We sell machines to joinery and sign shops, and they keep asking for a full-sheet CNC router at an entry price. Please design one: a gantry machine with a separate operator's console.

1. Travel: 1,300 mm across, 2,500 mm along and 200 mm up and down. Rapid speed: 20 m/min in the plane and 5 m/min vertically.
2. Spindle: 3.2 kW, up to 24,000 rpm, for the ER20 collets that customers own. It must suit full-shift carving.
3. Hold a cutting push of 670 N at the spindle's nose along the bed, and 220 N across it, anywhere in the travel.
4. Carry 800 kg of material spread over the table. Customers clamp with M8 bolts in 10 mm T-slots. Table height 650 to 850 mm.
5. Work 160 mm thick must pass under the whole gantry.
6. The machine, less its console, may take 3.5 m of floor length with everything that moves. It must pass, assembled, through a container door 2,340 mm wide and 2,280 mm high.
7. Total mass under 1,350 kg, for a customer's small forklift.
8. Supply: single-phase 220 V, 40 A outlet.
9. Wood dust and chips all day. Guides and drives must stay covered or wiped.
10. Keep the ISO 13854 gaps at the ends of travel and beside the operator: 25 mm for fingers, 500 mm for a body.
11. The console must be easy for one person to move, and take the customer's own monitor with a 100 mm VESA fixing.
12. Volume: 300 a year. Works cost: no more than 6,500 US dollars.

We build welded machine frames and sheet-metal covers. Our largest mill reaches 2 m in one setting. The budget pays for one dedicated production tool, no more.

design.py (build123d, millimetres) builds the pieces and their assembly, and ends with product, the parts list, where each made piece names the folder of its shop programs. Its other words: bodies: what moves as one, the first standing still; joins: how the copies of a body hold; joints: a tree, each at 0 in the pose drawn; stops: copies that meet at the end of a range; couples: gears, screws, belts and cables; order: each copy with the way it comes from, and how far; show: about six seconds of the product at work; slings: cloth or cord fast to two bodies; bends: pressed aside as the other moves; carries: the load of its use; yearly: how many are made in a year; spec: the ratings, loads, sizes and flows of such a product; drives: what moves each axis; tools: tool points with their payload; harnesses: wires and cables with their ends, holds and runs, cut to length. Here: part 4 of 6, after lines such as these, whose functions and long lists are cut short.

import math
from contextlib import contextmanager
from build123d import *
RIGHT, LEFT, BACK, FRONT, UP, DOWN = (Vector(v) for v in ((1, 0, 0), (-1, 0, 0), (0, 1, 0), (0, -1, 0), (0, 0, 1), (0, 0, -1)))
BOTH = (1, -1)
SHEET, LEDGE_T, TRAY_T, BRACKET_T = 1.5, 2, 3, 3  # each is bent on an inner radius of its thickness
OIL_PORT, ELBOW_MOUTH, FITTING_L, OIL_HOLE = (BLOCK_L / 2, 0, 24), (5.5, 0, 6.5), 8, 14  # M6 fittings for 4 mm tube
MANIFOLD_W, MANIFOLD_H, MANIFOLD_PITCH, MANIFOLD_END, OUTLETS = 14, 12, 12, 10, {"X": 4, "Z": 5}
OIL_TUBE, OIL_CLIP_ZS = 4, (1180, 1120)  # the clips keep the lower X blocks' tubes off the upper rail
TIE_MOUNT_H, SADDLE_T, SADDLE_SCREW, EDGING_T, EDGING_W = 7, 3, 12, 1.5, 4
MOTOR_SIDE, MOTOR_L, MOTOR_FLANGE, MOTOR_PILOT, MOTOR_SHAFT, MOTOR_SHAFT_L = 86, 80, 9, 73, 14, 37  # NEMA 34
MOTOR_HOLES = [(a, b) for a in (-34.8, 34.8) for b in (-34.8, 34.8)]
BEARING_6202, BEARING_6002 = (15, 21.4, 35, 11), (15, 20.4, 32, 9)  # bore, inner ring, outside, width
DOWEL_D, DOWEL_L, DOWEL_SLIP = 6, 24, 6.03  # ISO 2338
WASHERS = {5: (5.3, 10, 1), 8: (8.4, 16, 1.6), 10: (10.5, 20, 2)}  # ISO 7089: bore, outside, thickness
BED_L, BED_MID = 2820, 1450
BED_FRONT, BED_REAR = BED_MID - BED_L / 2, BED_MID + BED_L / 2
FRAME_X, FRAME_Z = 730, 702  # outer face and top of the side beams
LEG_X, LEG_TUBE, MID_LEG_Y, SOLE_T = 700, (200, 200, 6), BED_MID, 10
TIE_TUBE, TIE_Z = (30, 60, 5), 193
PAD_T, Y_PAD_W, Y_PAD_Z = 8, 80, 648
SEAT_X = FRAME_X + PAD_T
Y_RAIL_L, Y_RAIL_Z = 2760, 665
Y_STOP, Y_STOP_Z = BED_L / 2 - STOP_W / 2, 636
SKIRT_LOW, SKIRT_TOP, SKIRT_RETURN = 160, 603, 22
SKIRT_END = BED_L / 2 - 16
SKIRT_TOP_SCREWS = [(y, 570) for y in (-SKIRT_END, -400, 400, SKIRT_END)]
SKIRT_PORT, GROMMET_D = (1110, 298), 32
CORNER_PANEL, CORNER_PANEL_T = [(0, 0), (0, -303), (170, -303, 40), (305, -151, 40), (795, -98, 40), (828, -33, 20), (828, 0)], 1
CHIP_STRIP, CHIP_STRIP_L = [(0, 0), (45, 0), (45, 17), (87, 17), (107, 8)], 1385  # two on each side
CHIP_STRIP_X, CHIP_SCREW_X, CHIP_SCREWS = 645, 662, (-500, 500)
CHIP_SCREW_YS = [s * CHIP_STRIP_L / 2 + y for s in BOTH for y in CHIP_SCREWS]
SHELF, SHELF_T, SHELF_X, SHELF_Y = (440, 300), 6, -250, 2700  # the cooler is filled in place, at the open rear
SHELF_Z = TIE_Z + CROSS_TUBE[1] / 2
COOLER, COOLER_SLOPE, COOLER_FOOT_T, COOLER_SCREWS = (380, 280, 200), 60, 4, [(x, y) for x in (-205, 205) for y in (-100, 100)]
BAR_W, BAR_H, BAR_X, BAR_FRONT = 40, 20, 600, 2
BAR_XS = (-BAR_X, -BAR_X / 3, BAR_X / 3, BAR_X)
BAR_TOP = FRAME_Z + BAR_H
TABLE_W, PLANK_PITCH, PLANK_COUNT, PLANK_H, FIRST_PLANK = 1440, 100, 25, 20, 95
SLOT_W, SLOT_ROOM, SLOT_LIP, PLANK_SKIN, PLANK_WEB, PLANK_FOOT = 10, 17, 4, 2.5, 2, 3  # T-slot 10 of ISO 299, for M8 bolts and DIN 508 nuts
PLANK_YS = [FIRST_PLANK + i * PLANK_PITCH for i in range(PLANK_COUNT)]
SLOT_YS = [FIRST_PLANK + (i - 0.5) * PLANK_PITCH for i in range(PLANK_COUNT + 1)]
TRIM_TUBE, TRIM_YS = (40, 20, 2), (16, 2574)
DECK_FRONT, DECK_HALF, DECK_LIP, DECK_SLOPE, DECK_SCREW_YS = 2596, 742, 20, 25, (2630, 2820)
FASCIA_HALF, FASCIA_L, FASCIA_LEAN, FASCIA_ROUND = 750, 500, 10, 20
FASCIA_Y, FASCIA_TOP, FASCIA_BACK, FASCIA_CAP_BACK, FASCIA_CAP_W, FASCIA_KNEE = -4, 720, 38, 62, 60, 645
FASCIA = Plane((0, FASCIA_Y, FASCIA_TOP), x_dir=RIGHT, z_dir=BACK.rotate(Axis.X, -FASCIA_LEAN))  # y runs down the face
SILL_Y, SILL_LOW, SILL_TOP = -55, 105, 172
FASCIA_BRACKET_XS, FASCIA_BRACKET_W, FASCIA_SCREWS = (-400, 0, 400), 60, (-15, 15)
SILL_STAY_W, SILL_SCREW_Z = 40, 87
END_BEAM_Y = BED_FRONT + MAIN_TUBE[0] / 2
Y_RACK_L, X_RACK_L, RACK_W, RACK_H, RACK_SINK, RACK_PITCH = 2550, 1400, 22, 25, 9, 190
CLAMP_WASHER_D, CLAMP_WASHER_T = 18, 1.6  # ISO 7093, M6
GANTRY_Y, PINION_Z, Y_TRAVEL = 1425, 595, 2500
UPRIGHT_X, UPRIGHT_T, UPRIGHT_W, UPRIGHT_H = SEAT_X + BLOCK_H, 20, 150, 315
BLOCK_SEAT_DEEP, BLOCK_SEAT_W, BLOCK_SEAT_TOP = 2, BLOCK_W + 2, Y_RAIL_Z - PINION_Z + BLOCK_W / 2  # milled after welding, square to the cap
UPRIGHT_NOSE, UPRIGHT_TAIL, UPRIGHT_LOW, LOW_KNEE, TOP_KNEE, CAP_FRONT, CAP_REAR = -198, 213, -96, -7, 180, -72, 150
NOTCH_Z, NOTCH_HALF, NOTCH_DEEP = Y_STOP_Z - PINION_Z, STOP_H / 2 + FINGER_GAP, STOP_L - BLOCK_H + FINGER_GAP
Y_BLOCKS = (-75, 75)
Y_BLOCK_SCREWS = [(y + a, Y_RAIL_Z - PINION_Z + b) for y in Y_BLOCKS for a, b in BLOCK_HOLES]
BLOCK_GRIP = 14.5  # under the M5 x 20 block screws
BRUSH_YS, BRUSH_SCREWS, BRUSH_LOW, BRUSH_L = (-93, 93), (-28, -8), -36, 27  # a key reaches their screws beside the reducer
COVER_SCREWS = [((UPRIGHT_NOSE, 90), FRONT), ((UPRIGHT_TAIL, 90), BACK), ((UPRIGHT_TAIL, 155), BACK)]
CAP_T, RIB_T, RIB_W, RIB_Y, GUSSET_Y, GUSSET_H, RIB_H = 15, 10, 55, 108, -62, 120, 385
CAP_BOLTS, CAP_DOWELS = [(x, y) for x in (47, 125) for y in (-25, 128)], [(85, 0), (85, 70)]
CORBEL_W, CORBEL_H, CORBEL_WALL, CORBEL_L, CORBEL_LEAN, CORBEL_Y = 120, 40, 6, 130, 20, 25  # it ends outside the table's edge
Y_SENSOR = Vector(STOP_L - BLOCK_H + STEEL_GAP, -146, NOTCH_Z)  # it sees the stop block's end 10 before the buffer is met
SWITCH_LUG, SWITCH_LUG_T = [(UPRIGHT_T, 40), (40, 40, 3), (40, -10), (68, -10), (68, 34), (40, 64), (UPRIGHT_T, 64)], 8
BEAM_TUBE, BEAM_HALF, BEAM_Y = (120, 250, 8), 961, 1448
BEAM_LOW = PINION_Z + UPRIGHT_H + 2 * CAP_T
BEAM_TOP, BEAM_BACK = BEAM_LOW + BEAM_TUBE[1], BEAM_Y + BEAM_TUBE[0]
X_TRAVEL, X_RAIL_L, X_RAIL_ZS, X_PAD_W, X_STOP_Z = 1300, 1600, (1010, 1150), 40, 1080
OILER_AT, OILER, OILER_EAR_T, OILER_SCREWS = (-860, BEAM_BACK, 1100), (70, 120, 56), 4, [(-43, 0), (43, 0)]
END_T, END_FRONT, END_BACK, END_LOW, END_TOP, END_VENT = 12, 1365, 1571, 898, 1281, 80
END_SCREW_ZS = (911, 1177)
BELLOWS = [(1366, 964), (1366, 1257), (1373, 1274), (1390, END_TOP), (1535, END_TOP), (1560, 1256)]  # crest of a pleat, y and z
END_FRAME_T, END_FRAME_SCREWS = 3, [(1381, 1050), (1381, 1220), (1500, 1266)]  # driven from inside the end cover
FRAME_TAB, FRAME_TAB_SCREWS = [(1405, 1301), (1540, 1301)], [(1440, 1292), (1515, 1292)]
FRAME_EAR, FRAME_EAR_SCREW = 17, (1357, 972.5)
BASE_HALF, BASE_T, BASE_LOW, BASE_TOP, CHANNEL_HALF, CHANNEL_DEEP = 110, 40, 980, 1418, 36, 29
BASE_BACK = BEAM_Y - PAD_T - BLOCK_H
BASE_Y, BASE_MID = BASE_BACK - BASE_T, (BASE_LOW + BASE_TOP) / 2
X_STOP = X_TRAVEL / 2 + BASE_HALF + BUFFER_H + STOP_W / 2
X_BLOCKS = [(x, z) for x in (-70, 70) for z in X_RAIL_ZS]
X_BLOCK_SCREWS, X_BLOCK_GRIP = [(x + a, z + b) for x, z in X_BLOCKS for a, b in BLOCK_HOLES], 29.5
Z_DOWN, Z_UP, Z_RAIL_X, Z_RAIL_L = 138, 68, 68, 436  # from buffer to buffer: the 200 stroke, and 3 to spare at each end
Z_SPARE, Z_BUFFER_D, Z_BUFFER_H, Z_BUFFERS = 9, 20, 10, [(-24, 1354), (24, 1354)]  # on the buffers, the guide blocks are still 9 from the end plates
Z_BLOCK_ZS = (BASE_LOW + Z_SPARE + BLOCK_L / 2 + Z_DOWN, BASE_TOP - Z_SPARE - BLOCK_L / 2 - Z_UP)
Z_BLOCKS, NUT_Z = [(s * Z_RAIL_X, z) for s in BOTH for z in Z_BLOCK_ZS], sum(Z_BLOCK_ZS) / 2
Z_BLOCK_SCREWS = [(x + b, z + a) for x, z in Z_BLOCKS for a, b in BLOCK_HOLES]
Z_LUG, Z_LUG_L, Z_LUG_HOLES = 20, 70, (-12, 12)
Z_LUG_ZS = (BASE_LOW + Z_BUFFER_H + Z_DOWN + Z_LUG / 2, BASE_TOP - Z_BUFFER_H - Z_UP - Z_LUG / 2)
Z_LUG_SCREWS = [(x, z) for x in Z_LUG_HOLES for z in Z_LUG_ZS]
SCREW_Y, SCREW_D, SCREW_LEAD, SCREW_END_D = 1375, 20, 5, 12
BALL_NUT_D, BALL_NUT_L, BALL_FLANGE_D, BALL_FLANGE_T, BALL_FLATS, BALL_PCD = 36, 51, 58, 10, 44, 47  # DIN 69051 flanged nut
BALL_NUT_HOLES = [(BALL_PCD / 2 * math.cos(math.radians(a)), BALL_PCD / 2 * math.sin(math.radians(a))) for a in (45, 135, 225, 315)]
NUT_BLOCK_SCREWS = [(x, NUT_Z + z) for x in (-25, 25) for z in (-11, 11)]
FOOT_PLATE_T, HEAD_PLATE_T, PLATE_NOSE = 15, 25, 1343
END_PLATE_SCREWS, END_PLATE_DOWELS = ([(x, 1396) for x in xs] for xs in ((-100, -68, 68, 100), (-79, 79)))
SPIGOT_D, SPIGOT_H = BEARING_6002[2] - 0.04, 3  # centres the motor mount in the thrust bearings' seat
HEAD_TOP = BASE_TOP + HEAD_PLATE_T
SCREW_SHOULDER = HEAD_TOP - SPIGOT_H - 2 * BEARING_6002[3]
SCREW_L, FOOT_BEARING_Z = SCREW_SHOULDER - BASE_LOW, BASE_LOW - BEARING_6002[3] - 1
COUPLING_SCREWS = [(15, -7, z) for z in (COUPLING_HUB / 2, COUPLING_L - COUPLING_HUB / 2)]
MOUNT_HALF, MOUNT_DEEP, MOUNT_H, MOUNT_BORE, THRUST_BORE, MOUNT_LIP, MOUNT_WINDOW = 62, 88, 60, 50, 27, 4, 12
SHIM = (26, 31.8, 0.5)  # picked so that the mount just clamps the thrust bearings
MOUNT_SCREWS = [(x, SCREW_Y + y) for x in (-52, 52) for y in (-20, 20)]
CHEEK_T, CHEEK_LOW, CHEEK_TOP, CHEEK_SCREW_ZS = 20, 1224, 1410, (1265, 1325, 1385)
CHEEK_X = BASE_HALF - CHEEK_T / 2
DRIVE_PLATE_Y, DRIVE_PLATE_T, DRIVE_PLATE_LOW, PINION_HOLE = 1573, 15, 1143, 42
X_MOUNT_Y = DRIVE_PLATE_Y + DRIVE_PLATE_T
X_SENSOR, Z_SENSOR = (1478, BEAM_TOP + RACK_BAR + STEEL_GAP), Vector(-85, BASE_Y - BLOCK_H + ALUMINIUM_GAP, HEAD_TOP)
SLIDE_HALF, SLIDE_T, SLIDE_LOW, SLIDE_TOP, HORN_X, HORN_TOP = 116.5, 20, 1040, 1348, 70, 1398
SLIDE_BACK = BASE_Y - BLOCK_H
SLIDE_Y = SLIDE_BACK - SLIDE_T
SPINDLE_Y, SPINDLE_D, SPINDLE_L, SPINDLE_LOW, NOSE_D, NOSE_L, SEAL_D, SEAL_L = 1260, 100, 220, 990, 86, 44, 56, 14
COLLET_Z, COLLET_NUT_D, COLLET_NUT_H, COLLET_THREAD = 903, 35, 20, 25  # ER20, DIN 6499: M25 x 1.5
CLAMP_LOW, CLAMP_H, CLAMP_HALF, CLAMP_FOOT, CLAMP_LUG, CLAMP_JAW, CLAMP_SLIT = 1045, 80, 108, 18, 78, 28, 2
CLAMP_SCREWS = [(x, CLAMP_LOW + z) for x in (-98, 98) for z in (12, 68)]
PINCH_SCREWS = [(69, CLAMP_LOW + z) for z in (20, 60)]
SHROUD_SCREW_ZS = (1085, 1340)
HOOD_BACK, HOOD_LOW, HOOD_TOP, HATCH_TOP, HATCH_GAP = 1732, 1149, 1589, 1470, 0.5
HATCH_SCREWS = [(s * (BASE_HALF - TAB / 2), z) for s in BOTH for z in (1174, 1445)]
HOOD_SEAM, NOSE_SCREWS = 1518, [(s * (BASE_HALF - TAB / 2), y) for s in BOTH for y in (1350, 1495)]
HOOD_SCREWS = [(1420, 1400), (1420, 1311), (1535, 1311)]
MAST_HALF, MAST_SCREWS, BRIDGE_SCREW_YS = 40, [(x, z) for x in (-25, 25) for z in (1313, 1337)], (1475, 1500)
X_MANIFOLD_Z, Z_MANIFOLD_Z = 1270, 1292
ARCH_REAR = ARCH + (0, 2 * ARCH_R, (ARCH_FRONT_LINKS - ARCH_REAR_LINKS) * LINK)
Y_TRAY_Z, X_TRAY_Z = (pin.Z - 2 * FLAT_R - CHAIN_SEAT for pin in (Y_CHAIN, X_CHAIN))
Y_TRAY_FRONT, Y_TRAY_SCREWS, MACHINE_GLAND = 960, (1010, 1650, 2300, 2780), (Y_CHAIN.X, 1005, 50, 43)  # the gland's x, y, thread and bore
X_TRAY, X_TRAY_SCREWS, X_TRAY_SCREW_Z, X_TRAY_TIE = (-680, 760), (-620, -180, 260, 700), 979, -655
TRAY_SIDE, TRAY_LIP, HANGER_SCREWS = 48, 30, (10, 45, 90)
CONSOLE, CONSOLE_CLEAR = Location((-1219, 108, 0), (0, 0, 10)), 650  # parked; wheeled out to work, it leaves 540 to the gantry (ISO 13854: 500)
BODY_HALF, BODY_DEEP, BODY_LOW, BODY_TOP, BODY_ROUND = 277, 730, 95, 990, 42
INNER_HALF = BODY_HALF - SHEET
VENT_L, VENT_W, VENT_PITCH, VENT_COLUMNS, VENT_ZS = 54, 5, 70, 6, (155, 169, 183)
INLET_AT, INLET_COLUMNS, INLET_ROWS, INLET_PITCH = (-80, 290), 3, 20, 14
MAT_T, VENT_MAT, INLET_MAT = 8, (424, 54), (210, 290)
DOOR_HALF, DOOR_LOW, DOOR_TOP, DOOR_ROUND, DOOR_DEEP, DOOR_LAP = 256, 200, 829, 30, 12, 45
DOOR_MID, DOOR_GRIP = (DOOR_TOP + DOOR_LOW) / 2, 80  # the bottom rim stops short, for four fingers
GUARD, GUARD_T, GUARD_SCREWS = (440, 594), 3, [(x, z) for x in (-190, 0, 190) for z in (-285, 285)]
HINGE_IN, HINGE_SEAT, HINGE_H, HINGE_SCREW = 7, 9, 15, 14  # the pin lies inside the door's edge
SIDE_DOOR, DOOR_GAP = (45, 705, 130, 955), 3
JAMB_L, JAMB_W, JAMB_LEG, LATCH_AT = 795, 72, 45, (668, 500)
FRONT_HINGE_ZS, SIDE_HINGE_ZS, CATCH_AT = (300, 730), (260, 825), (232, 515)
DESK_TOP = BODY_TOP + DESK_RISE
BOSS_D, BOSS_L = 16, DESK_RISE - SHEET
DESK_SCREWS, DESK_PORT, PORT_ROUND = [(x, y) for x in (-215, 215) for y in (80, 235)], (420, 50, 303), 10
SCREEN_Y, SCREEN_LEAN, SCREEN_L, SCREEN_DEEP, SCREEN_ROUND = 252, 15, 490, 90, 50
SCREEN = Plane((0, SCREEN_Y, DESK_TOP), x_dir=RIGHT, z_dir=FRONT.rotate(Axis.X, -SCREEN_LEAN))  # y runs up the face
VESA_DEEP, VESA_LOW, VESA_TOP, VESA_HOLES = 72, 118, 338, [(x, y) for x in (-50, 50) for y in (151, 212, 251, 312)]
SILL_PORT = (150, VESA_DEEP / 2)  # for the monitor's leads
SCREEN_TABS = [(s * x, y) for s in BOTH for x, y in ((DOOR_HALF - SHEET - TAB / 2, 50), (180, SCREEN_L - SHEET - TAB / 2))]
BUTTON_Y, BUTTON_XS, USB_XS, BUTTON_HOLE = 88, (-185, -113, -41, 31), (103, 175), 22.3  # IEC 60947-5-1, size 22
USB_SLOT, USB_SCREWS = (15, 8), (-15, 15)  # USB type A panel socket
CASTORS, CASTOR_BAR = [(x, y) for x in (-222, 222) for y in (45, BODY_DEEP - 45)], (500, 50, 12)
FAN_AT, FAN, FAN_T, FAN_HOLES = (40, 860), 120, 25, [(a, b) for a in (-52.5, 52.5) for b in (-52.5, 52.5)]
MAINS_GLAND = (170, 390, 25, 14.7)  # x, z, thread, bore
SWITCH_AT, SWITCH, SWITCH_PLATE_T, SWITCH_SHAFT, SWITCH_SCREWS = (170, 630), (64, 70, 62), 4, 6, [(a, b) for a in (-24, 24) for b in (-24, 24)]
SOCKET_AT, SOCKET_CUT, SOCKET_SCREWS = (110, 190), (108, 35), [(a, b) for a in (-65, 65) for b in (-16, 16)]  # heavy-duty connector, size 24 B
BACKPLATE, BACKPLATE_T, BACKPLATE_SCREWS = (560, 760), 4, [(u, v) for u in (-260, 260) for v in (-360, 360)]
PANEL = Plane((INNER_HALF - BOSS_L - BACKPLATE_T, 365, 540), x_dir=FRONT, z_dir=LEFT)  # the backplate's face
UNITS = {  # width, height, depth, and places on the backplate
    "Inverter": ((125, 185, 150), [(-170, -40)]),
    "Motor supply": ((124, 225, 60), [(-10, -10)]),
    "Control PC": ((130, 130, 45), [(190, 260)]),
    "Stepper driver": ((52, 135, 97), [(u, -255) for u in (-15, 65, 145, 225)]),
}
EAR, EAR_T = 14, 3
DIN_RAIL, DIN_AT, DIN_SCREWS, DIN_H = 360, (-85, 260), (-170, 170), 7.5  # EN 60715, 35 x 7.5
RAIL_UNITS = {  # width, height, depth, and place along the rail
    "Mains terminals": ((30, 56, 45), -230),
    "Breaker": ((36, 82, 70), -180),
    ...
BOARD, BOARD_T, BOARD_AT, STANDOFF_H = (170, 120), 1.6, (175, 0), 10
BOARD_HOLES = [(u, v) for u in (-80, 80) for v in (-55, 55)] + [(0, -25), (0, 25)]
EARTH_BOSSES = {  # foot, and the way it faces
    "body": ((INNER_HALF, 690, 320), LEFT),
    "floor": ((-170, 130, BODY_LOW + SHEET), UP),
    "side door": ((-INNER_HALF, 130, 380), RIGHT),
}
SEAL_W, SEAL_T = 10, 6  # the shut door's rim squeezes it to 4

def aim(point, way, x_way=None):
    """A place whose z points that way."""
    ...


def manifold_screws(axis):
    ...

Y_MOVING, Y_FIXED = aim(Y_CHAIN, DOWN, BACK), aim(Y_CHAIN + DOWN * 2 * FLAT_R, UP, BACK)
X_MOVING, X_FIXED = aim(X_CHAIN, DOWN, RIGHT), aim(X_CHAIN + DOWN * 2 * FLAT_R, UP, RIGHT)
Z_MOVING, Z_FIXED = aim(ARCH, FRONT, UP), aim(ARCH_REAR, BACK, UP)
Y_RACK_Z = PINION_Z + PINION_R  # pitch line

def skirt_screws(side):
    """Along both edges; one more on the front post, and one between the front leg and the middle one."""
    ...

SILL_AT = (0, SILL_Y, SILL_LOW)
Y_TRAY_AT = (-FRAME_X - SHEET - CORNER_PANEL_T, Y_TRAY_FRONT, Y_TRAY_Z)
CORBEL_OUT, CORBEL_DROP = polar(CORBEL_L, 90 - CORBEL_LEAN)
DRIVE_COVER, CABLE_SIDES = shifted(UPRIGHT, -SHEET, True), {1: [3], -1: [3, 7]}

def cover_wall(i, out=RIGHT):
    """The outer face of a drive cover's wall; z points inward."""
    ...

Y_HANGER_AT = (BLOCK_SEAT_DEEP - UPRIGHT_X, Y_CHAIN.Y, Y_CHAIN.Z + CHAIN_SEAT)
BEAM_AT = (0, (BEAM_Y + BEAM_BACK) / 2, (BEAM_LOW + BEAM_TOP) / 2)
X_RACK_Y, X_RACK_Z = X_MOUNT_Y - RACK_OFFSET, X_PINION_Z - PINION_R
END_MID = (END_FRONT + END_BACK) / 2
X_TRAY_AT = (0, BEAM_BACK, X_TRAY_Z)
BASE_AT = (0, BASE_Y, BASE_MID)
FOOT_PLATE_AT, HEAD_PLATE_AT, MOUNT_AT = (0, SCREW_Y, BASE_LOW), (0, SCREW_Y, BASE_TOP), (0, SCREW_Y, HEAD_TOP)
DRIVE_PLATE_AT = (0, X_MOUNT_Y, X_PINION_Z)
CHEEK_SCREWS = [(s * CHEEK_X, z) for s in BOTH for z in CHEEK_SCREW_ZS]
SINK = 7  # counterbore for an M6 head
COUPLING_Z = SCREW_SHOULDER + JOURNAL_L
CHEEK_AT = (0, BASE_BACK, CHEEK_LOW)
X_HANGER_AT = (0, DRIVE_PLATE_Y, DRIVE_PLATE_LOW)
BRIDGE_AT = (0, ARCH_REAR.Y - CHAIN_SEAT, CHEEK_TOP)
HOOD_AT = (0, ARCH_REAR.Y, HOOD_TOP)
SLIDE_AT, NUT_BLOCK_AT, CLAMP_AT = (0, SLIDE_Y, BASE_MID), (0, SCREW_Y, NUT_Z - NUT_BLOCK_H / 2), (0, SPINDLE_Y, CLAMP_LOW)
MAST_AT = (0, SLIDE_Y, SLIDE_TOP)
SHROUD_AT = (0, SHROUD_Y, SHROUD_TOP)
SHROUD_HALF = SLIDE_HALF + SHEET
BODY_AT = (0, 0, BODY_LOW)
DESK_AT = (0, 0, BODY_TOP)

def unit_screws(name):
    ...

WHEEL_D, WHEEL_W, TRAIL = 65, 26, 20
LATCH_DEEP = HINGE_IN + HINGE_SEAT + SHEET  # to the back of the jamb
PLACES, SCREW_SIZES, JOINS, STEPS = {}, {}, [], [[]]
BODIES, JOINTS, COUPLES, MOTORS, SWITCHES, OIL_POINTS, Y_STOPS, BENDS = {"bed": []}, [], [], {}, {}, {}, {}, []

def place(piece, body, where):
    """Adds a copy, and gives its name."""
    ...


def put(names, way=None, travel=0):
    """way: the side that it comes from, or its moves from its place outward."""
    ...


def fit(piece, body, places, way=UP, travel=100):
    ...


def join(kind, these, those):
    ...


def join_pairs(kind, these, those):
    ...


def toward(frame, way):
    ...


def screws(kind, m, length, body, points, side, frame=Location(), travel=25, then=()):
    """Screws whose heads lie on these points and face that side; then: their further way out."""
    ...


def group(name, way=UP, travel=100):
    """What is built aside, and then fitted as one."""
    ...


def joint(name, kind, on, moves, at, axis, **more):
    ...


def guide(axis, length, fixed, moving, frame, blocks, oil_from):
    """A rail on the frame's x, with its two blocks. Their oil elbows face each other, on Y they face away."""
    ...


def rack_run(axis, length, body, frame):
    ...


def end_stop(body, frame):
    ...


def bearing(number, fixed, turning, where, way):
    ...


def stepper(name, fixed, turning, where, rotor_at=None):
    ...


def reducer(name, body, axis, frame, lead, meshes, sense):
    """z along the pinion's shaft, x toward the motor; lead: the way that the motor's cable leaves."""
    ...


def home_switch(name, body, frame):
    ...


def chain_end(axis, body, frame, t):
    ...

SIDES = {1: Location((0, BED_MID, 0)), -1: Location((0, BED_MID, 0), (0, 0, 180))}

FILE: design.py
def fit_gantry():
    racks = {}
    for s in BOTH:
        guide("Y", Y_RAIL_L, "bed", "gantry", aim((s * SEAT_X, BED_MID, Y_RAIL_Z), RIGHT * s, BACK), [GANTRY_Y + y - BED_MID for y in Y_BLOCKS], RIGHT * s)
        racks[s] = rack_run("Y", Y_RACK_L, "bed", aim((s * (SEAT_X + RACK_W / 2), BED_MID, Y_RACK_Z), DOWN, BACK * s))
    for s, side in ((1, "Right"), (-1, "Left")):
        at, out, flip = Pos(s * UPRIGHT_X, GANTRY_Y, PINION_Z), RIGHT * s, 90 - 90 * s
        with group(f"{side.lower()} upright", out):
            plate = fit(f"{side} upright plate", "gantry", [at])
            cap = fit("Upright cap", "gantry", [at * Pos(0, 0, UPRIGHT_H + CAP_T / 2) * Rot(0, flip, 0)])
            stays = [fit(piece, "gantry", [at * Pos(s * UPRIGHT_T, y, UPRIGHT_H) * Rot(0, 0, flip)], out, 150)[0] for piece, y in (("Upright rib", RIB_Y), ("Upright gusset", GUSSET_Y))]
            slope = Vector(-s * CORBEL_OUT, 0, CORBEL_DROP)
            stays += fit("Corbel", "gantry", [at * aim((-s * BLOCK_SEAT_DEEP, CORBEL_Y, UPRIGHT_H - CORBEL_DROP), (s * CORBEL_DROP, 0, CORBEL_OUT), slope)], -out)
            join("weld", cap + stays, plate)
            join("weld", stays, cap)
            join("weld", fit("Switch lug", "gantry", [at * Pos(0, Y_SENSOR.Y + SWITCH_LUG_T * (s < 0), Y_SENSOR.Z) * Rot(0, 0, flip)], out), plate)
            if s < 0:
                join("weld", fit("Y chain hanger", "gantry", [Y_HANGER_AT], DOWN), plate)
            join("press", fit("Dowel", "gantry", [at * Pos(s * x, y, UPRIGHT_H + CAP_T - DOWEL_L / 2) for x, y in CAP_DOWELS], UP, 30), cap)
            fit("Rack brush", "gantry", [at * aim((-s * BLOCK_SEAT_DEEP, y, 0), LEFT * s, FRONT * s) for y in BRUSH_YS], -out, 60)
            screws("Cap", 5, 35, "gantry", [(s * UPRIGHT_T, y, z) for y in BRUSH_YS for z in BRUSH_SCREWS], out, at)
            if s < 0:
                chain_end("Y", "gantry", Y_MOVING, BRACKET_T)
        screws("Cap", 5, 20, "gantry", [(s * BLOCK_GRIP, y, z) for y, z in Y_BLOCK_SCREWS], out, at)
    with group("beam"):
        beam = fit("Gantry beam", "gantry", [BEAM_AT])
        parts = fit("Beam foot", "gantry", [Pos(s * UPRIGHT_X, GANTRY_Y, BEAM_LOW - CAP_T / 2) * Rot(0, 90 - 90 * s, 0) for s in BOTH], DOWN)
        parts += fit("X rail pad", "gantry", [(0, BEAM_Y, z) for z in X_RAIL_ZS], FRONT)
        parts += fit("Rack bar", "gantry", [(0, X_RACK_Y - RACK_W / 2, BEAM_TOP)])
        parts += fit("Home flag", "gantry", [(-X_TRAVEL / 2 - BASE_HALF + CHEEK_T, X_SENSOR[0], BEAM_TOP)])
        parts += fit("Bellows ledge", "gantry", [(0, BEAM_Y, BEAM_LOW)], FRONT)
        for s in BOTH:
            parts += fit("Beam end plate", "gantry", [Vector(BEAM_AT) + RIGHT * s * (BEAM_HALF + END_T / 2)], RIGHT * s)
        join("weld", parts, beam)
    for s in BOTH:
        bolts = [(s * (UPRIGHT_X + x), GANTRY_Y + y, PINION_Z + UPRIGHT_H - WASHERS[10][2]) for x, y in CAP_BOLTS]
        fit("Washer M10", "gantry", bolts, [DOWN * 55, RIGHT * s * 250])
        screws("Cap", 10, 30, "gantry", bolts, DOWN, then=[RIGHT * s * 250])
    for z in X_RAIL_ZS:
        guide("X", X_RAIL_L, "gantry", "carriage", aim((0, BEAM_Y - PAD_T, z), FRONT, RIGHT), {x for x, _ in X_BLOCKS}, UP)
    rack_run("X", X_RACK_L, "gantry", Pos(0, X_RACK_Y, X_RACK_Z))
    for s, name in ((1, "Y right"), (-1, "Y left")):
        face = Vector(s * (UPRIGHT_X + UPRIGHT_T), GANTRY_Y, PINION_Z)
        reducer(name, "gantry", "Y", aim(face, RIGHT * s, UP), BACK, racks[s], s)
        home_switch(name, "gantry", aim(face + (s * (Y_SENSOR.X - UPRIGHT_T), Y_SENSOR.Y, Y_SENSOR.Z), FRONT, RIGHT * s))
        end_stop("gantry", aim((s * X_STOP, BEAM_Y, X_STOP_Z), FRONT, LEFT * s))
        for e in BOTH:
            Y_STOPS[s, e] = end_stop("bed", aim((s * SEAT_X, BED_MID + e * Y_STOP, Y_STOP_Z), RIGHT * s, FRONT * e))


MANIFOLDS = {"X": aim((0, BASE_BACK, X_MANIFOLD_Z), BACK, LEFT), "Z": aim((0, SLIDE_Y, Z_MANIFOLD_Z), FRONT, RIGHT)}
X_REDUCER_AT = aim(DRIVE_PLATE_AT, BACK, UP)


def fit_manifold(axis, body):
    frame = MANIFOLDS[axis]
    fit(f"{axis} oil manifold", body, [frame], toward(frame, UP), 30)
    return screws("Cap", 4, 20, body, [(x, 0, MANIFOLD_H) for x in manifold_screws(axis)], UP, frame)[0]


def fit_head():
    with group("carriage", FRONT, 200):
        base = fit("Z base", "carriage", [BASE_AT])
        for z, side in ((BASE_TOP, UP), (BASE_LOW, DOWN)):
            join("press", fit("Dowel", "carriage", [(x, y, z - DOWEL_L / 2) for x, y in END_PLATE_DOWELS], side, 30), base)
        fit("Carriage cheek", "carriage", [Vector(CHEEK_AT) + RIGHT * s * CHEEK_X for s in BOTH], BACK)
        screws("Cap", 6, 45, "carriage", [(x, BASE_Y + SINK, z) for x, z in CHEEK_SCREWS], FRONT)
        foot = fit("Z foot plate", "carriage", [FOOT_PLATE_AT], DOWN)
        screws("Cap", 6, 20, "carriage", [(x, y, BASE_LOW - FOOT_PLATE_T + SINK) for x, y in END_PLATE_SCREWS], DOWN)
        join("press", bearing(6002, "carriage", "Z screw", (0, SCREW_Y, FOOT_BEARING_Z), UP)[:1], foot)
        clips = fit("Oil clip", "carriage", [aim((0, BASE_BACK, z), BACK, LEFT) for z in OIL_CLIP_ZS], BACK, 20)
        join("glue", clips, base)
        home_switch("X", "carriage", aim((CHEEK_T - BASE_HALF, *X_SENSOR), RIGHT, UP))
    screws("Cap", 5, 35, "carriage", [(x, BASE_BACK - X_BLOCK_GRIP, z) for x, z in X_BLOCK_SCREWS], FRONT)
    fit_manifold("X", "carriage")
    oil_lines("X", OIL_POINTS["X"][-1]["on"], clips)  # they go into the elbows before the Z base covers these
    with group("drive plate", BACK):
        fit("X drive plate", "carriage", [DRIVE_PLATE_AT])
        fit("X chain hanger", "carriage", [X_HANGER_AT], DOWN)
        screws("Button", 5, 12, "carriage", [(x, X_MOUNT_Y - DRIVE_PLATE_T / 2, DRIVE_PLATE_LOW - BRACKET_T) for x in HANGER_SCREWS], DOWN)
        chain_end("X", "carriage", X_MOVING, BRACKET_T)
    screws("Cap", 6, 25, "carriage", [(x, X_MOUNT_Y, z) for x, z in CHEEK_SCREWS], BACK)
    reducer("X", "carriage", "X", X_REDUCER_AT, UP, "X rack-1", 1)
    for s in BOTH:
        guide("Z", Z_RAIL_L, "carriage", "slide", aim((s * Z_RAIL_X, BASE_Y, BASE_MID), FRONT, UP), [z - BASE_MID for z in Z_BLOCK_ZS], FRONT)
    axis = Pos(0, SCREW_Y, 0)
    with group("ball screw", [UP * 15, FRONT * 100]):
        put([place("Ball screw", "Z screw", axis * Pos(0, 0, SCREW_SHOULDER)), place("Ball nut", "slide", NUT_BLOCK_AT)])
        fit("Nut block", "slide", [NUT_BLOCK_AT], UP, 320)
        screws("Cap", 6, 20, "slide", [(x, y, -BALL_FLANGE_T) for x, y in BALL_NUT_HOLES], DOWN, Pos(NUT_BLOCK_AT))
        fit("Z head plate", "carriage", [HEAD_PLATE_AT])
        fit("Shim ring", "carriage", [axis * Pos(0, 0, SCREW_SHOULDER - SHIM[2])], UP, 70)
        for k in (0, 1):
            bearing(7002, "carriage", "Z screw", axis * Pos(0, 0, SCREW_SHOULDER + k * BEARING_6002[3]), UP)
        fit("Lock nut", "Z screw", [axis * Pos(0, 0, HEAD_TOP - SPIGOT_H)], UP, 40)
    screws("Cap", 6, 30, "carriage", [(x, y, HEAD_TOP - SINK) for x, y in END_PLATE_SCREWS], UP)
    for plate, z, side in (("Z foot plate-1", BASE_LOW, UP), ("Z head plate-1", BASE_TOP, DOWN)):
        join("glue", fit("Z buffer", "carriage", [aim((x, y, z), side) for x, y in Z_BUFFERS], [side * 10, FRONT * 60]), [plate])
    port = aim((0, SLIDE_BACK, NUT_Z), FRONT, RIGHT)
    OIL_POINTS["Z"].append(end(fit("Oil fitting", "slide", [port], FRONT, 20)[0], "fitting", (0, 0, FITTING_L), UP, port))
    home_switch("Z", "carriage", aim(Z_SENSOR, UP, BACK))
    fit("Z motor mount", "carriage", [MOUNT_AT])
    screws("Cap", 6, 75, "carriage", [(x, y, HEAD_TOP + MOUNT_H) for x, y in MOUNT_SCREWS], UP)
    fit("Coupling", "Z screw", [axis * Pos(0, 0, COUPLING_Z)], UP, 80)
    stepper("Z", "carriage", "Z screw", aim((0, SCREW_Y, HEAD_TOP + MOUNT_H), DOWN, LEFT))
    screws("Cap", 6, 20, "carriage", [(x, SCREW_Y + y, HEAD_TOP + MOUNT_H + MOTOR_FLANGE) for x, y in MOTOR_HOLES], UP, travel=MOTOR_L)
    screws("Cap", 4, 20, "Z screw", COUPLING_SCREWS, FRONT, axis * Pos(0, 0, COUPLING_Z), 50)
    join("clamp", ["Coupling-1"], ["Ball screw-1", MOTORS["Z"][0][1]])
    COUPLES.append({"follows": "Z screw", "drive": "Z", "ratio": -360 / SCREW_LEAD, "between": ["Ball screw-1", "Ball nut-1"], "unit": True})
    with group("slide plate", FRONT):
        fit("Z plate", "slide", [SLIDE_AT])
        fit("Z stop lug", "slide", [(0, SLIDE_BACK + Z_LUG / 2, z) for z in Z_LUG_ZS], BACK, 30)
        screws("Cap", 6, 25, "slide", [(x, SLIDE_Y + SINK, z) for x, z in Z_LUG_SCREWS], FRONT)
    screws("Cap", 5, 20, "slide", [(x, SLIDE_BACK - BLOCK_GRIP, z) for x, z in Z_BLOCK_SCREWS], FRONT)
    screws("Cap", 6, 25, "slide", [(x, SLIDE_Y + SINK, z) for x, z in NUT_BLOCK_SCREWS], FRONT)
    fit("Spindle clamp", "slide", [CLAMP_AT], FRONT)
    screws("Cap", 8, 35, "slide", [(x, SLIDE_Y - CLAMP_FOOT, z) for x, z in CLAMP_SCREWS], FRONT)
    put([place(piece, body, (0, SPINDLE_Y, SPINDLE_LOW)) for piece, body in (("Spindle body", "slide"), ("Spindle shaft", "spindle shaft"))], UP, 250)
    screws("Cap", 8, 45, "slide", [(x, SPINDLE_Y - CLAMP_JAW, z) for x, z in PINCH_SCREWS], FRONT)
    join("clamp", ["Spindle clamp-1"], ["Spindle body-1"])
    for piece in ("Collet", "Collet nut"):
        fit(piece, "spindle shaft", [(0, SPINDLE_Y, COLLET_Z)], DOWN, 40)
    oil_lines("Z", fit_manifold("Z", "slide"))
    with group("mast", FRONT):
        fit("Arch mast", "slide", [MAST_AT])
        chain_end("Z", "slide", Z_MOVING, BRACKET_T)
    screws("Button", 5, 12, "slide", [(x, SLIDE_Y - BRACKET_T, z) for x, z in MAST_SCREWS], FRONT)
    with group("bridge"):
        fit("Arch bridge", "carriage", [BRIDGE_AT])
        chain_end("Z", "carriage", Z_FIXED, BRACKET_T)
    screws("Button", 5, 12, "carriage", [(s * CHEEK_X, y, CHEEK_TOP + BRACKET_T) for s in BOTH for y in BRIDGE_SCREW_YS], UP)


COOLER_AT = Vector(SHELF_X, SHELF_Y, SHELF_Z + SHELF_T)


def fit_panels():
    fit("Water cooler", "bed", [COOLER_AT], BACK, 400)
    screws("Button", 6, 10, "bed", [COOLER_AT + (x, y, COOLER_FOOT_T) for x, y in COOLER_SCREWS], UP)
    for s, side in ((1, "Right"), (-1, "Left")):
        out, face = RIGHT * s, FRAME_X + SHEET
        with group(f"{side.lower()} skirt", FRONT, BED_L):  # the corner panels are spot welded
            panel = fit(f"{side} skirt", "bed", [SIDES[s] * Pos(FRAME_X, 0, SKIRT_LOW)])
            x = s * (face + CORNER_PANEL_T / 2)
            corners = fit("Corner panel", "bed", [(x, BED_FRONT, SKIRT_TOP)], out)
            corners += fit("Corner panel" if s > 0 else "Tray corner panel", "bed", [Location((x, BED_REAR, SKIRT_LOW), (180, 0, 0))], out)
            join("weld", corners, panel)
        under_panel = [(-s * SKIRT_END, SKIRT_TOP_SCREWS[0][1]), (s * SKIRT_END, TIE_Z)]
        screws("Button", 5, 10, "bed", [(face + CORNER_PANEL_T * (p in under_panel), *p) for p in skirt_screws(s)], RIGHT, SIDES[s])
        for e in BOTH:
            fit("Chip strip", "bed", [SIDES[s] * Pos(CHIP_STRIP_X, e * CHIP_STRIP_L / 2, FRAME_Z)])
        screws("Button", 5, 10, "bed", [(CHIP_SCREW_X, y, FRAME_Z + SHEET) for y in CHIP_SCREW_YS], UP, SIDES[s])
    fit("Grommet", "bed", [aim((-FRAME_X, *SKIRT_PORT), LEFT)], LEFT, 20)
    fit("Washer M5", "bed", [aim((Y_TRAY_AT[0], y, TIE_Z), RIGHT) for y in Y_TRAY_SCREWS[:2]], LEFT, 20)  # they make up for the corner panel
    with group("Y tray", LEFT):
        fit("Y chain tray", "bed", [Y_TRAY_AT])
        chain_end("Y", "bed", Y_FIXED, TRAY_T)
        fit("Machine gland", "bed", [aim((*MACHINE_GLAND[:2], Y_TRAY_Z - TRAY_T), DOWN)], DOWN, 30)
        fit("Machine gland nut", "bed", [(*MACHINE_GLAND[:2], Y_TRAY_Z)], UP, 30)
    screws("Button", 5, 10, "bed", [(Y_TRAY_AT[0] - TRAY_T, y, TIE_Z) for y in Y_TRAY_SCREWS], LEFT)
    stay_xs = [s * (LEG_X - LEG_TUBE[0] / 2) for s in BOTH]
    with group("fascia", FRONT, 200):  # TIG welded at its corners; panel and chevron are spot welded
        fascia = fit("Fascia", "bed", [FASCIA.location])
        panel = fit("Fascia panel", "bed", [FASCIA.location * Pos(0, 0, -CORNER_PANEL_T)], -FASCIA.z_dir)
        join("weld", fit("Chevron", "bed", [FASCIA.location * Pos(0, 0, -CORNER_PANEL_T - SHEET)], -FASCIA.z_dir), panel)
        parts = fit("Fascia bracket", "bed", [(x, END_BEAM_Y, FRAME_Z) for x in FASCIA_BRACKET_XS], BACK)
        parts += fit("Fascia sill", "bed", [SILL_AT], DOWN, 150)
        parts += fit("Fascia cap", "bed", [Location((s * FASCIA_HALF, FASCIA_Y, FASCIA_TOP + LEDGE_T / 2), (0, 90 - 90 * s, 0)) for s in BOTH])
        join("weld", panel + parts, fascia)
        join("weld", fit("Sill stay", "bed", [(x, BED_FRONT, SILL_LOW) for x in stay_xs], DOWN), ["Fascia sill-1"])
    screws("Button", 6, 10, "bed", [(x, BED_FRONT - BRACKET_T, SILL_SCREW_Z) for x in stay_xs], FRONT)
    screws("Button", 6, 10, "bed", [(x + d, END_BEAM_Y, FRAME_Z + BRACKET_T) for x in FASCIA_BRACKET_XS for d in FASCIA_SCREWS], UP)


def fit_table():
    fit("Plank spacer", "bed", [(x, SLOT_YS[0], BAR_TOP) for x in BAR_XS], UP, 30)  # in the first and last slot they stand in for a neighbour's foot
    planks = [fit("Table plank", "bed", [(0, y, BAR_TOP)], [UP * 2, BACK * 30, UP * 30])[0] for y in PLANK_YS]
    fit("Plank spacer", "bed", [(x, SLOT_YS[-1], BAR_TOP + PLANK_FOOT) for x in BAR_XS], BACK, 30)
    screws("Button", 5, 16, "bed", [(x, y, BAR_TOP + 2 * PLANK_FOOT) for y in SLOT_YS for x in BAR_XS], UP)
    # The strips lie on an elastic adhesive, which lets them grow with heat and peels for renewal
    join_pairs("glue", fit("Wear strip", "bed", [(0, y, BAR_TOP + PLANK_H) for y in PLANK_YS], UP, 20), planks)
    fit("Table trim", "bed", [(0, y, BAR_TOP + TRIM_TUBE[1] / 2) for y in TRIM_YS])
    screws("Button", 6, 12, "bed", [(s * BAR_X, y, BAR_TOP + TRIM_TUBE[2]) for y in TRIM_YS for s in BOTH], UP)
    fit("Rear deck", "bed", [(0, DECK_FRONT, BAR_TOP)])
    screws("Button", 5, 10, "bed", [(s * BAR_X, y, BAR_TOP + SHEET) for y in DECK_SCREW_YS for s in BOTH], UP)


OILER_FRAME = aim(OILER_AT, BACK, LEFT)


def fit_chains():
    with group("X tray", BACK, 200):
        fit("X chain tray", "gantry", [X_TRAY_AT])
        chain_end("X", "gantry", X_FIXED, TRAY_T)
    screws("Button", 6, 10, "gantry", [(x, BEAM_BACK + TRAY_T, X_TRAY_SCREW_Z) for x in X_TRAY_SCREWS], BACK)
    fit("Y chain", "bed", [Y_FIXED], BACK, 60)
    fit("X chain", "gantry", [X_FIXED], RIGHT, 60)
    fit("Z chain", "carriage", [aim(ARCH_REAR, FRONT, UP)], UP, 60)
    fit("Oiler", "gantry", [OILER_FRAME], BACK)
    screws("Button", 6, 12, "gantry", [(x, y, OILER_EAR_T) for x, y in OILER_SCREWS], UP, OILER_FRAME)


def fit_covers():
    for s, side in ((1, "Right"), (-1, "Left")):
        out, at = RIGHT * s, Pos(s * UPRIGHT_X, GANTRY_Y, PINION_Z)
        with group(f"{side.lower()} bellows", UP, 350):  # bonded to its frames on the bench; either end unscrews, to push it back
            cloth = fit("Bellows", "carriage", [(min(s * (BASE_HALF + SHEET), s * (BEAM_HALF - END_FRAME_T)), *BELLOWS[0])])
            join("glue", cloth, fit("Bellows frame", "carriage", [(s * (BASE_HALF + SHEET / 2), *BELLOWS[0])], -out, 30))
            join("glue", cloth, fit("Bellows end frame", "gantry", [(s * (BEAM_HALF - END_FRAME_T / 2), *BELLOWS[0])], out, 30))
        screws("Button", 4, 8, "carriage", [(s * (BASE_HALF + SHEET), *p) for p in (*FRAME_TAB_SCREWS, FRAME_EAR_SCREW)], out)
        screws("Button", 4, 16, "gantry", [(s * (BEAM_HALF + END_T), y, z) for y, z in END_FRAME_SCREWS], out)
        with group(f"{side.lower()} drive cover", [out * 30, DOWN * 16, out * 200]):
            cover = fit(f"{side} drive cover", "gantry", [at])
            for e, y in ((1, UPRIGHT_TAIL), (-1, UPRIGHT_NOSE)):
                lip = fit("Notch lip", "gantry", [at * aim((0, y, NOTCH_Z), FRONT * e, out)], [FRONT * e * 10, out * -100])
                join("glue", lip, cover)
                BENDS.extend([lip[0], stop] for stop in Y_STOPS[s, e])
            join("glue", fit("Cover edging", "gantry", [at * cover_wall(i, out).location for i in CABLE_SIDES[s]], -out, 160), cover)
        for (y, z), way in COVER_SCREWS:
            screws("Button", 4, 8, "gantry", [Vector(s * UPRIGHT_T / 2, y, z) + way * SHEET], way, at)
        tip = Pos(s * BEAM_HALF, END_MID, BEAM_LOW)
        with group(f"{side.lower()} end cover", out, 150):
            wrap = fit("End cover", "gantry", [tip * Rot(0, 0, 90 - 90 * s)])
            for way in (FRONT, BACK):
                piece = "Right end cheek" if s * way.Y < 0 else "Left end cheek"
                join("weld", fit(piece, "gantry", [tip * aim(way * (END_MID - END_FRONT), way, LEFT * way.Y)], way), wrap)
        for way in (FRONT, BACK):
            screws("Button", 4, 8, "gantry", [way * (END_MID - END_FRONT + SHEET) + (s * END_T / 2, 0, z - BEAM_LOW) for z in END_SCREW_ZS], way, tip)
    with group("hood", UP, 520):
        top = fit("Carriage hood", "carriage", [HOOD_AT])
        for s in BOTH:
            side = fit("Hood side", "carriage", [Vector(HOOD_AT) + RIGHT * s * (BASE_HALF + SHEET / 2)], RIGHT * s)
            join("weld", side, top + fit("Hood tab", "carriage", [aim((x, HOOD_BACK - SHEET, z), FRONT, RIGHT) for x, z in HATCH_SCREWS if x * s > 0], BACK, 20))
            join("weld", side, fit("Hood tab", "carriage", [aim((x, y, HOOD_TOP - SHEET), DOWN, RIGHT) for x, y in NOSE_SCREWS if x * s > 0], UP, 20))
    fit("Hood hatch", "carriage", [HOOD_AT], BACK)
    screws("Button", 4, 6, "carriage", [(x, HOOD_BACK, z) for x, z in HATCH_SCREWS], BACK)
    fit("Hood nose", "carriage", [HOOD_AT], [UP * 5, FRONT * 4, RIGHT * 300])
    screws("Button", 4, 6, "carriage", [(x, y, HOOD_TOP) for x, y in NOSE_SCREWS], UP)
    with group("shroud", FRONT, 200):
        wrap = fit("Spindle shroud", "slide", [aim(SHROUD_AT, BACK, RIGHT)])
        join("weld", fit("Shroud top", "slide", [SHROUD_AT]), wrap)
    for s in BOTH:
        screws("Button", 4, 8, "carriage", [(s * (BASE_HALF + SHEET), y, z) for y, z in HOOD_SCREWS], RIGHT * s)
        screws("Button", 4, 8, "slide", [(s * SHROUD_HALF, SLIDE_Y + SLIDE_T / 2, z) for z in SHROUD_SCREW_ZS], RIGHT * s)


BACKPLATE_AT, SCREEN_AT = CONSOLE * PANEL.location, CONSOLE * SCREEN.location
BUTTONS = (("Stop button", "Stop mushroom"), ("Start button", "Start cap"), ("Lamp", "Lamp lens"), ("PC button", "PC cap"))


def in_console(piece, places, way=UP, travel=100, frame=CONSOLE, body="console"):
    return fit(piece, body, [frame * (p if isinstance(p, Location) else Pos(p)) for p in places], toward(frame, way), travel)


def in_back_wall(at):
    """On the console's back, at this x and z; y is up, z outward."""
    return aim((at[0], BODY_DEEP, at[1]), BACK, LEFT)


def earth_boss(name, body, wall, then=()):
    at, way = EARTH_BOSSES[name]
    join("weld", in_console("Weld boss", [aim(at, way)], [way * 30, *then], body=body), wall)


def hang(name, door, hinges, swing, **more):
    """Welds the hinges into a door; their arms are screwed to the body later."""
    for frame in hinges:
        join("weld", put([place("Hinge leaf", name, frame), place("Hinge arm", "console", frame)], toward(frame, BACK), 30)[:1], door)
    joint(name, "hinge", "console", name, hinges[0].position, toward(hinges[0], DOWN), range=[0, swing], **more)


def fit_backplate():
    def mount(piece, places):
        return in_console(piece, places, frame=BACKPLATE_AT)

    mount("Backplate", [(0, 0, 0)])
    rail = mount("DIN rail", [(*DIN_AT, 0)])
    screws("Button", 4, 8, "console", [(DIN_AT[0] + u, DIN_AT[1], 1) for u in DIN_SCREWS], UP, BACKPLATE_AT)
    for name, (size, u) in RAIL_UNITS.items():
        join("snap", mount(name, [(u, DIN_AT[1], 0)]), rail)
    for name, (size, places) in UNITS.items():
        mount(name, [(u, v, 0) for u, v in places])
        screws("Button", 4, 8, "console", [(u, v, EAR_T) for u, v in unit_screws(name)], UP, BACKPLATE_AT)
    posts = [Vector(BOARD_AT) + p for p in BOARD_HOLES]
    mount("Standoff", posts)
    mount("Breakout board", [(*BOARD_AT, STANDOFF_H)])
    screws("Button", 3, 6, "console", [p + UP * (STANDOFF_H + BOARD_T) for p in posts], UP, BACKPLATE_AT)


def edge_port(z, sheet):
    strip = place("Port edging", "console", CONSOLE * Pos(0, DESK_PORT[2], z - SHEET))
    STEPS[-1].append({"put": [strip], "in_place": "wound"})  # a strip off the roll, pressed on round the opening
    join("glue", [strip], sheet)


def fit_desk():
    def mount(piece, places, way=UP):
        return in_console(piece, places, way, 100, SCREEN_AT)

    desk = in_console("Desk", [DESK_AT])
    parts = in_console("Weld boss", [aim((x, y, DESK_TOP - SHEET), DOWN) for x, y in DESK_SCREWS], DOWN, 20)
    for s in BOTH:
        parts += in_console("Desk side", [(s * (DOOR_HALF - SHEET / 2), 0, BODY_TOP)], RIGHT * s)
    with group("monitor hood"):
        rim = mount("Monitor rim", [(0, 0, 0)])
        inner = mount("Monitor mount", [(0, VESA_LOW, -VESA_DEEP)], DOWN) + mount("Weld tab", [(x, y, SHEET - SCREEN_DEEP) for x, y in SCREEN_TABS], DOWN)
        with group("monitor face", toward(SCREEN_AT, UP)):
            face = mount("Monitor face", [(0, 0, 0)])
            join("weld", mount("Window lip", [(0, 0, -SHEET)], DOWN), face)
        join("weld", inner + face, rim)
    join("weld", parts + rim, desk)
    in_console("Blind grommet", [aim((SILL_PORT[0], VESA_LOW - SHEET, SILL_PORT[1] - VESA_DEEP), BACK)], BACK, 30, SCREEN_AT)
    edge_port(DESK_TOP, desk)
    for x, (button, cap) in zip(BUTTON_XS, BUTTONS):
        labelled = button != "PC button"
        if labelled:
            put([place(piece, "console", SCREEN_AT * Pos(x, BUTTON_Y, 0)) for piece in ("Legend plate", "Legend card")], toward(SCREEN_AT, UP), 20)
        put([place(piece, "console", SCREEN_AT * Pos(x, BUTTON_Y, int(labelled))) for piece in (button, cap)], toward(SCREEN_AT, UP), 60)
    mount("Panel nut", [aim((x, BUTTON_Y, -SHEET), DOWN) for x in BUTTON_XS], DOWN)
    mount("USB socket", [(x, BUTTON_Y, -SHEET) for x in USB_XS], DOWN)
    screws("Button", 3, 6, "console", [(x + d, BUTTON_Y, 0) for x in USB_XS for d in USB_SCREWS], UP, SCREEN_AT)

def fit_console():
    back = in_console("Console back", [BODY_AT])
    join("weld", in_console("Castor bar", [(0, y, BODY_LOW + SHEET) for x, y in CASTORS[:2]]), back)
    side = in_console("Console side", [(INNER_HALF, 0, BODY_LOW)], RIGHT)
    join("weld", in_console("Weld boss", [(u, v, -BACKPLATE_T - BOSS_L) for u, v in BACKPLATE_SCREWS], frame=BACKPLATE_AT), side)
    front = in_console("Console front", [BODY_AT], LEFT, 600)
    for name, wall in (("body", side), ("floor", back)):
        earth_boss(name, "console", wall, [LEFT * 600])
    join("weld", in_console("Guard tab", [aim((x, SHEET, DOOR_MID + z), BACK, RIGHT) for x, z in GUARD_SCREWS], [BACK * 30, LEFT * 600]), front)
    x, z = HINGE_IN + HINGE_SEAT - BODY_HALF, sum(SIDE_DOOR[2:]) / 2
    join_pairs("weld", in_console("Door jamb", [(x, SHEET, z), Location((x, BODY_DEEP - SHEET, z), (0, 0, -90))], LEFT), front + back)
    side += in_console("Console door frame", [(-BODY_HALF, 0, BODY_LOW)], LEFT)
    join("weld", side + front, back)
    join("weld", side, front)
    join("glue", in_console("Door seal", [(x - SEAL_T, SIDE_DOOR[1] - 1, z)], [LEFT * 2, FRONT * 60, LEFT * 60]), ["Door jamb-2"])
    for x, y in CASTORS:
        stem = CONSOLE * Pos(x, y, BODY_LOW)
        put([place("Castor fork", "console", stem), place("Castor wheel", "console", stem * aim((0, TRAIL, WHEEL_D / 2 - BODY_LOW), RIGHT))], DOWN, 30)
    join("glue", in_console("Vent mat", [aim((0, SHEET, VENT_ZS[1]), BACK, RIGHT)], [BACK * 200, LEFT * 600]), front)
    join("glue", in_console("Inlet mat", [in_back_wall(INLET_AT) * Pos(0, 0, -SHEET - MAT_T)], [FRONT * 200, LEFT * 600]), back)
    edge_port(BODY_TOP, front)
    in_console("Mains gland", [in_back_wall(MAINS_GLAND)], BACK, 30)
    in_console("Mains gland nut", [in_back_wall(MAINS_GLAND) * aim((0, 0, -SHEET), DOWN)], FRONT, 30)
    in_console("Main switch", [in_back_wall(SWITCH_AT) * Pos(0, 0, -SHEET)], [FRONT * 150, LEFT * 600])
    in_console("Switch knob", [in_back_wall(SWITCH_AT)], BACK, 40)
    screws("Button", 4, 16, "console", [(a, b, SWITCH_PLATE_T) for a, b in SWITCH_SCREWS], UP, CONSOLE * in_back_wall(SWITCH_AT))
    in_console("Machine socket", [in_back_wall(SOCKET_AT)], BACK, 40)
    screws("Button", 4, 8, "console", [(a, b, -SHEET) for a, b in SOCKET_SCREWS], DOWN, CONSOLE * in_back_wall(SOCKET_AT), 100, [RIGHT * 550])
    in_console("Fan", [aim((FAN_AT[0], BODY_DEEP - SHEET, FAN_AT[1]), FRONT)], [FRONT * 150, LEFT * 450])
    screws("Button", 4, 8, "console", [(FAN_AT[0] + a, BODY_DEEP, FAN_AT[1] + b) for a, b in FAN_HOLES], BACK, CONSOLE)
    with group("desk", toward(CONSOLE, FRONT), 400):
        fit_desk()
    screws("Button", 6, 10, "console", [(x, y, BODY_TOP - SHEET) for x, y in DESK_SCREWS], DOWN, CONSOLE, 80, [BACK * 100, LEFT * 550])
    in_console("Door magnet", [aim((CATCH_AT[0], 0, CATCH_AT[1]), FRONT)], FRONT, 30)
    screws("Button", 4, 8, "console", [(CATCH_AT[0], SHEET, CATCH_AT[1])], BACK, CONSOLE)
    with group("backplate", toward(CONSOLE, LEFT), 600):
        fit_backplate()
    screws("Button", 6, 12, "console", BACKPLATE_SCREWS, UP, BACKPLATE_AT)


def close_console():
    in_console("Monitor back", [(0, 0, -SCREEN_DEEP)], toward(SCREEN.location.inverse(), BACK), 100, SCREEN_AT)
    screws("Button", 4, 6, "console", [(x, y, -SCREEN_DEEP) for x, y in SCREEN_TABS], DOWN, SCREEN_AT, 5)
    hinges = [CONSOLE * aim((HINGE_IN - BODY_HALF, SIDE_DOOR[0] + HINGE_IN, z), DOWN, BACK) for z in SIDE_HINGE_ZS]
    latch, out = CONSOLE * aim((-BODY_HALF, *LATCH_AT), LEFT, BACK), toward(CONSOLE, LEFT)
    with group("side door", out):
        door = in_console("Side door", [aim((-BODY_HALF, SIDE_DOOR[0], SIDE_DOOR[2]), RIGHT, BACK)], body="side door")
        earth_boss("side door", "side door", door)
        hang("side door", door, hinges, 109, after={"door latch": 90}, holds_by="hand")
    for frame in hinges:
        screws("Button", 4, 8, "console", [(HINGE_SCREW, HINGE_SEAT + SHEET, 0)], BACK, frame)
    put([place("Latch housing", "side door", latch), place("Latch handle", "door latch", latch)], out, 40)
    by_the_front = [out * -150, toward(CONSOLE, FRONT) * BODY_DEEP]
    fit("Panel nut", "side door", [latch * aim((0, 0, -SHEET), DOWN)], by_the_front)
    fit("Latch cam", "door latch", [latch], by_the_front)
    washer = (0, 0, -LATCH_DEEP - BRACKET_T - CLAMP_WASHER_T)
    fit("Clamp washer", "door latch", [latch * Pos(washer)], by_the_front)
    screws("Button", 6, 10, "door latch", [washer], DOWN, latch)
    joint("door latch", "hinge", "side door", "door latch", latch.position, out, range=[0, 90], holds_by=["Latch handle-1", "Latch housing-1"])
    in_console("Guard window", [aim((0, 0, DOOR_MID), FRONT, RIGHT)], FRONT)
    screws("Button", 4, 8, "console", [(x, -GUARD_T, DOOR_MID + z) for x, z in GUARD_SCREWS], FRONT, CONSOLE)
    hinges = [CONSOLE * Pos(HINGE_IN - DOOR_HALF, -HINGE_SEAT, z) for z in FRONT_HINGE_ZS]
    with group("front door", toward(CONSOLE, FRONT)):
        door = in_console("Front door", [aim((-DOOR_HALF, -HINGE_IN - HINGE_SEAT, DOOR_TOP), BACK, RIGHT)], body="front door")
        hang("front door", door, hinges, 120, holds_by=["Door magnet-1", door[0]])
    for frame in hinges:
        screws("Button", 4, 8, "console", [(HINGE_SCREW, HINGE_SEAT + 2 * SHEET, 0)], BACK, frame)


# ---------------------------------------------------------------- Wiring
# 220 V, 33 A, on 10 mm2: cord, lockable main switch, terminals, breaker C40; from there the control supply (0.5 A), and the 40 A contactor,
#   which feeds inverter (3.2 kW / 0.85 / 0.96 at a power factor of 0.66: 27 A), motor supply (5 A) and water cooler (0.5 A).
#   The PE terminals are bonded by their DIN rail; backplate, console, side door, bed, gantry and spindle each have an earth wire.
# 48 V, 21 A, from the motor supply: four DM882 drivers set to 5.5 A rms, each with a 4 x 1 screened cable to its stepper.
# 0 to 220 V, 10 A, three phases, from the inverter: the spindle, by a 4 x 2.5 screened cable.
# 24 V, 2.5 A, from the control supply: PC and breakout board (J2), and through the board the four home switches (J7), the fan (J11)
#   and the stop loop: watchdog relay, mushroom, start button (J9), contactor's coil (J10) and lamp. The contactor holds itself in through
#   its own contact (J10), the cooler's flow switch (J12) and the inverter's fault contact (J8), so Start is held until the water flows.
# 5 V, 0.2 A, made and isolated on the board: step and direction (J3 to J6), from the PC's parallel port (J1).
# 10 V and the run input's common, from the inverter (J8): speed and run, through optocouplers; the watchdog relay also breaks run.
# Every screen has a drain wire to PE. The loom parts from the console at one plug, and from each motor and switch at another.
# Water, 2.4 l/min at 1 bar: from the cooler through the three chains to the spindle, and back. It sheds 650 W at 13 K over the room.
# Oil: from the hand pump behind the beam to the four Y blocks and two manifolds, and from these to the X and Z blocks and the ball nut.

DRIVEN = {"X": "X", "Y right": "YR", "Y left": "YL", "Z": "Z"}
BOARD_PLUGS = {  # x, y, turn, nets
    "J2": (-76, 32, 90, ["+24V_IN", "GND"]),
    **{f"J{j}": (x, -46, 0, [f"STEP_{axis}", f"DIR_{axis}", "PC_GND", "PE"]) for j, x, axis in zip((3, 4, 5, 6), (-60, -12, 12, 58), DRIVEN.values())},
    "J7": (74, -16, 90, [net for axis in DRIVEN.values() for net in ("+24V", f"HOME_{axis}", "GND", "PE")]),
    "J8": (-76, -28, 90, ["REF", "SPEED", "GND", "FWD", "DCM", "FLOWING", "COIL", "PE"]),
    "J9": (58, 48, 0, ["ARMED", "LOOP", "LOOP", "COIL", "COIL", "GND"]),
    "J10": (-62, 48, 0, ["COIL", "GND", "LOOP", "HELD"]),
    "J11": (-42, 48, 0, ["+24V", "GND"]),
    "J12": (74, 30, 90, ["HELD", "FLOWING"]),
}
FREE_LENGTHS = {  # of each span, in the order of the runs
    "X oil 1": [109], "X oil 2": [84, 60, 108], "X oil 3": [84, 60, 108], "X oil 4": [109], "Z oil 1": [90], "Z oil 2": [140], "Z oil 3": [80], "Z oil 4": [140],
    "Z oil 5": [90], "Mains cord": [610, 260], "X pulses": [365], "Y right pulses": [350], "Y left pulses": [330], "Z pulses": [325], "Inverter control": [425],
    "Parallel cable": [295], "Buttons": [185, 160, 250, 280, 230, 210, 230], "PC button": [380], "USB 1": [365], "USB 2": [280],
    "Cabinet": [61, 205, 170, 150, 345, 335, 330, 315, 245, 230, 365, 425, 105, 285, 365, 280, 360],
    "Machine": [2165, 320, 50, 140, 450, 310, 310, 310, 310, 325, 335, 345, 355, 340, 1668, 260, 420, 465, 225, 230, 235, 71, 200, 80, 315, 260, 110, 385, 385, 290, 290,
                290, 305, 260, 300, 300, 300, 300, 375, 295, 110, 365, 385, 250, 110, 1074, 190, 112, 290, 305, 365, 435, 355, 425, 994, 89, 150, 150, 135],
    "Side door earth": [390],
}
HARNESSES = []
WORLD = Location()
MAINS_COLOURS = {"L": "brown", "N": "blue", "PE": "green-yellow"}
MOTOR_CABLE, SPINDLE_CABLE, SWITCH_CABLE, PUMP_CABLE, EARTH_WIRE, HOSE = 7.5, 10.1, 5, 6, 4.2, 8  # across
DRAIN = ("PE", "clear", 0)  # a screen's drain wire, sleeved


def points(frame, *spots):
    return [[round(v, 2) for v in (frame * Pos(p)).position] for p in spots]


def panel(*spots):
    return points(BACKPLATE_AT, *spots)


def end(on, by, at, out, frame=BACKPLATE_AT, row=RIGHT, **more):
    return {"on": on, "by": by, "at": points(frame, at)[0], "out": list(toward(frame, out)), "row": list(toward(frame, row)), **more}


def terminal(name, side, offset=0, height=20, pitch=8):
    """Screw terminals in the top (1) or bottom (-1) of a unit on the backplate."""
    size, (u, v) = (RAIL_UNITS[name][0], (RAIL_UNITS[name][1], DIN_AT[1])) if name in RAIL_UNITS else (UNITS[name][0], UNITS[name][1][0])
    return end(f"{name}-1", "ferrule", (u + offset, v + side * size[1] / 2, height), BACK * side, pitch=pitch)


def plug(reference):
    return {"board": "Breakout board-1", "ref": reference, "out": list(toward(BACKPLATE_AT, UP)), "keyed": "coding pins"}


def over(reference, height):
    """A point above a socket of the board."""
    return BOARD_AT[0] + BOARD_PLUGS[reference][0], BOARD_AT[1] + BOARD_PLUGS[reference][1], height


def hold(at, way, frame=WORLD, **by):
    return {**by, "at": points(frame, at)[0], "along": list(toward(frame, way))}


def bundle(*cables):
    return 1.2 * math.hypot(*cables)


def tie(host, at, side, way, d, frame=WORLD, way_in=None):
    """Sticks a mount on that side of the host, and ties a bundle of this diameter to it."""
    body = next(name for name, members in BODIES.items() if host in members)
    mount = fit("Tie mount", body, [frame * aim(at, side, way)], toward(frame, way_in or side), 12)
    join("glue", mount, [host])
    return hold(Vector(at) + side * (TIE_MOUNT_H + d / 2), way, frame, tie=mount[0])


def saddle(host, at, side, way, d, frame=WORLD):
    """As tie, with a screwed mount, where the bundle hangs on it."""
    body, seat = next(name for name, members in BODIES.items() if host in members), frame * aim(at, side, way)
    mount = fit("Tie saddle", body, [seat], toward(seat, UP), 12)
    screws("Button", 5, 10, body, [(-SADDLE_SCREW, 0, SADDLE_T)], UP, seat, 10)
    return hold((0, 0, TIE_MOUNT_H + d / 2), RIGHT, seat, tie=mount[0])
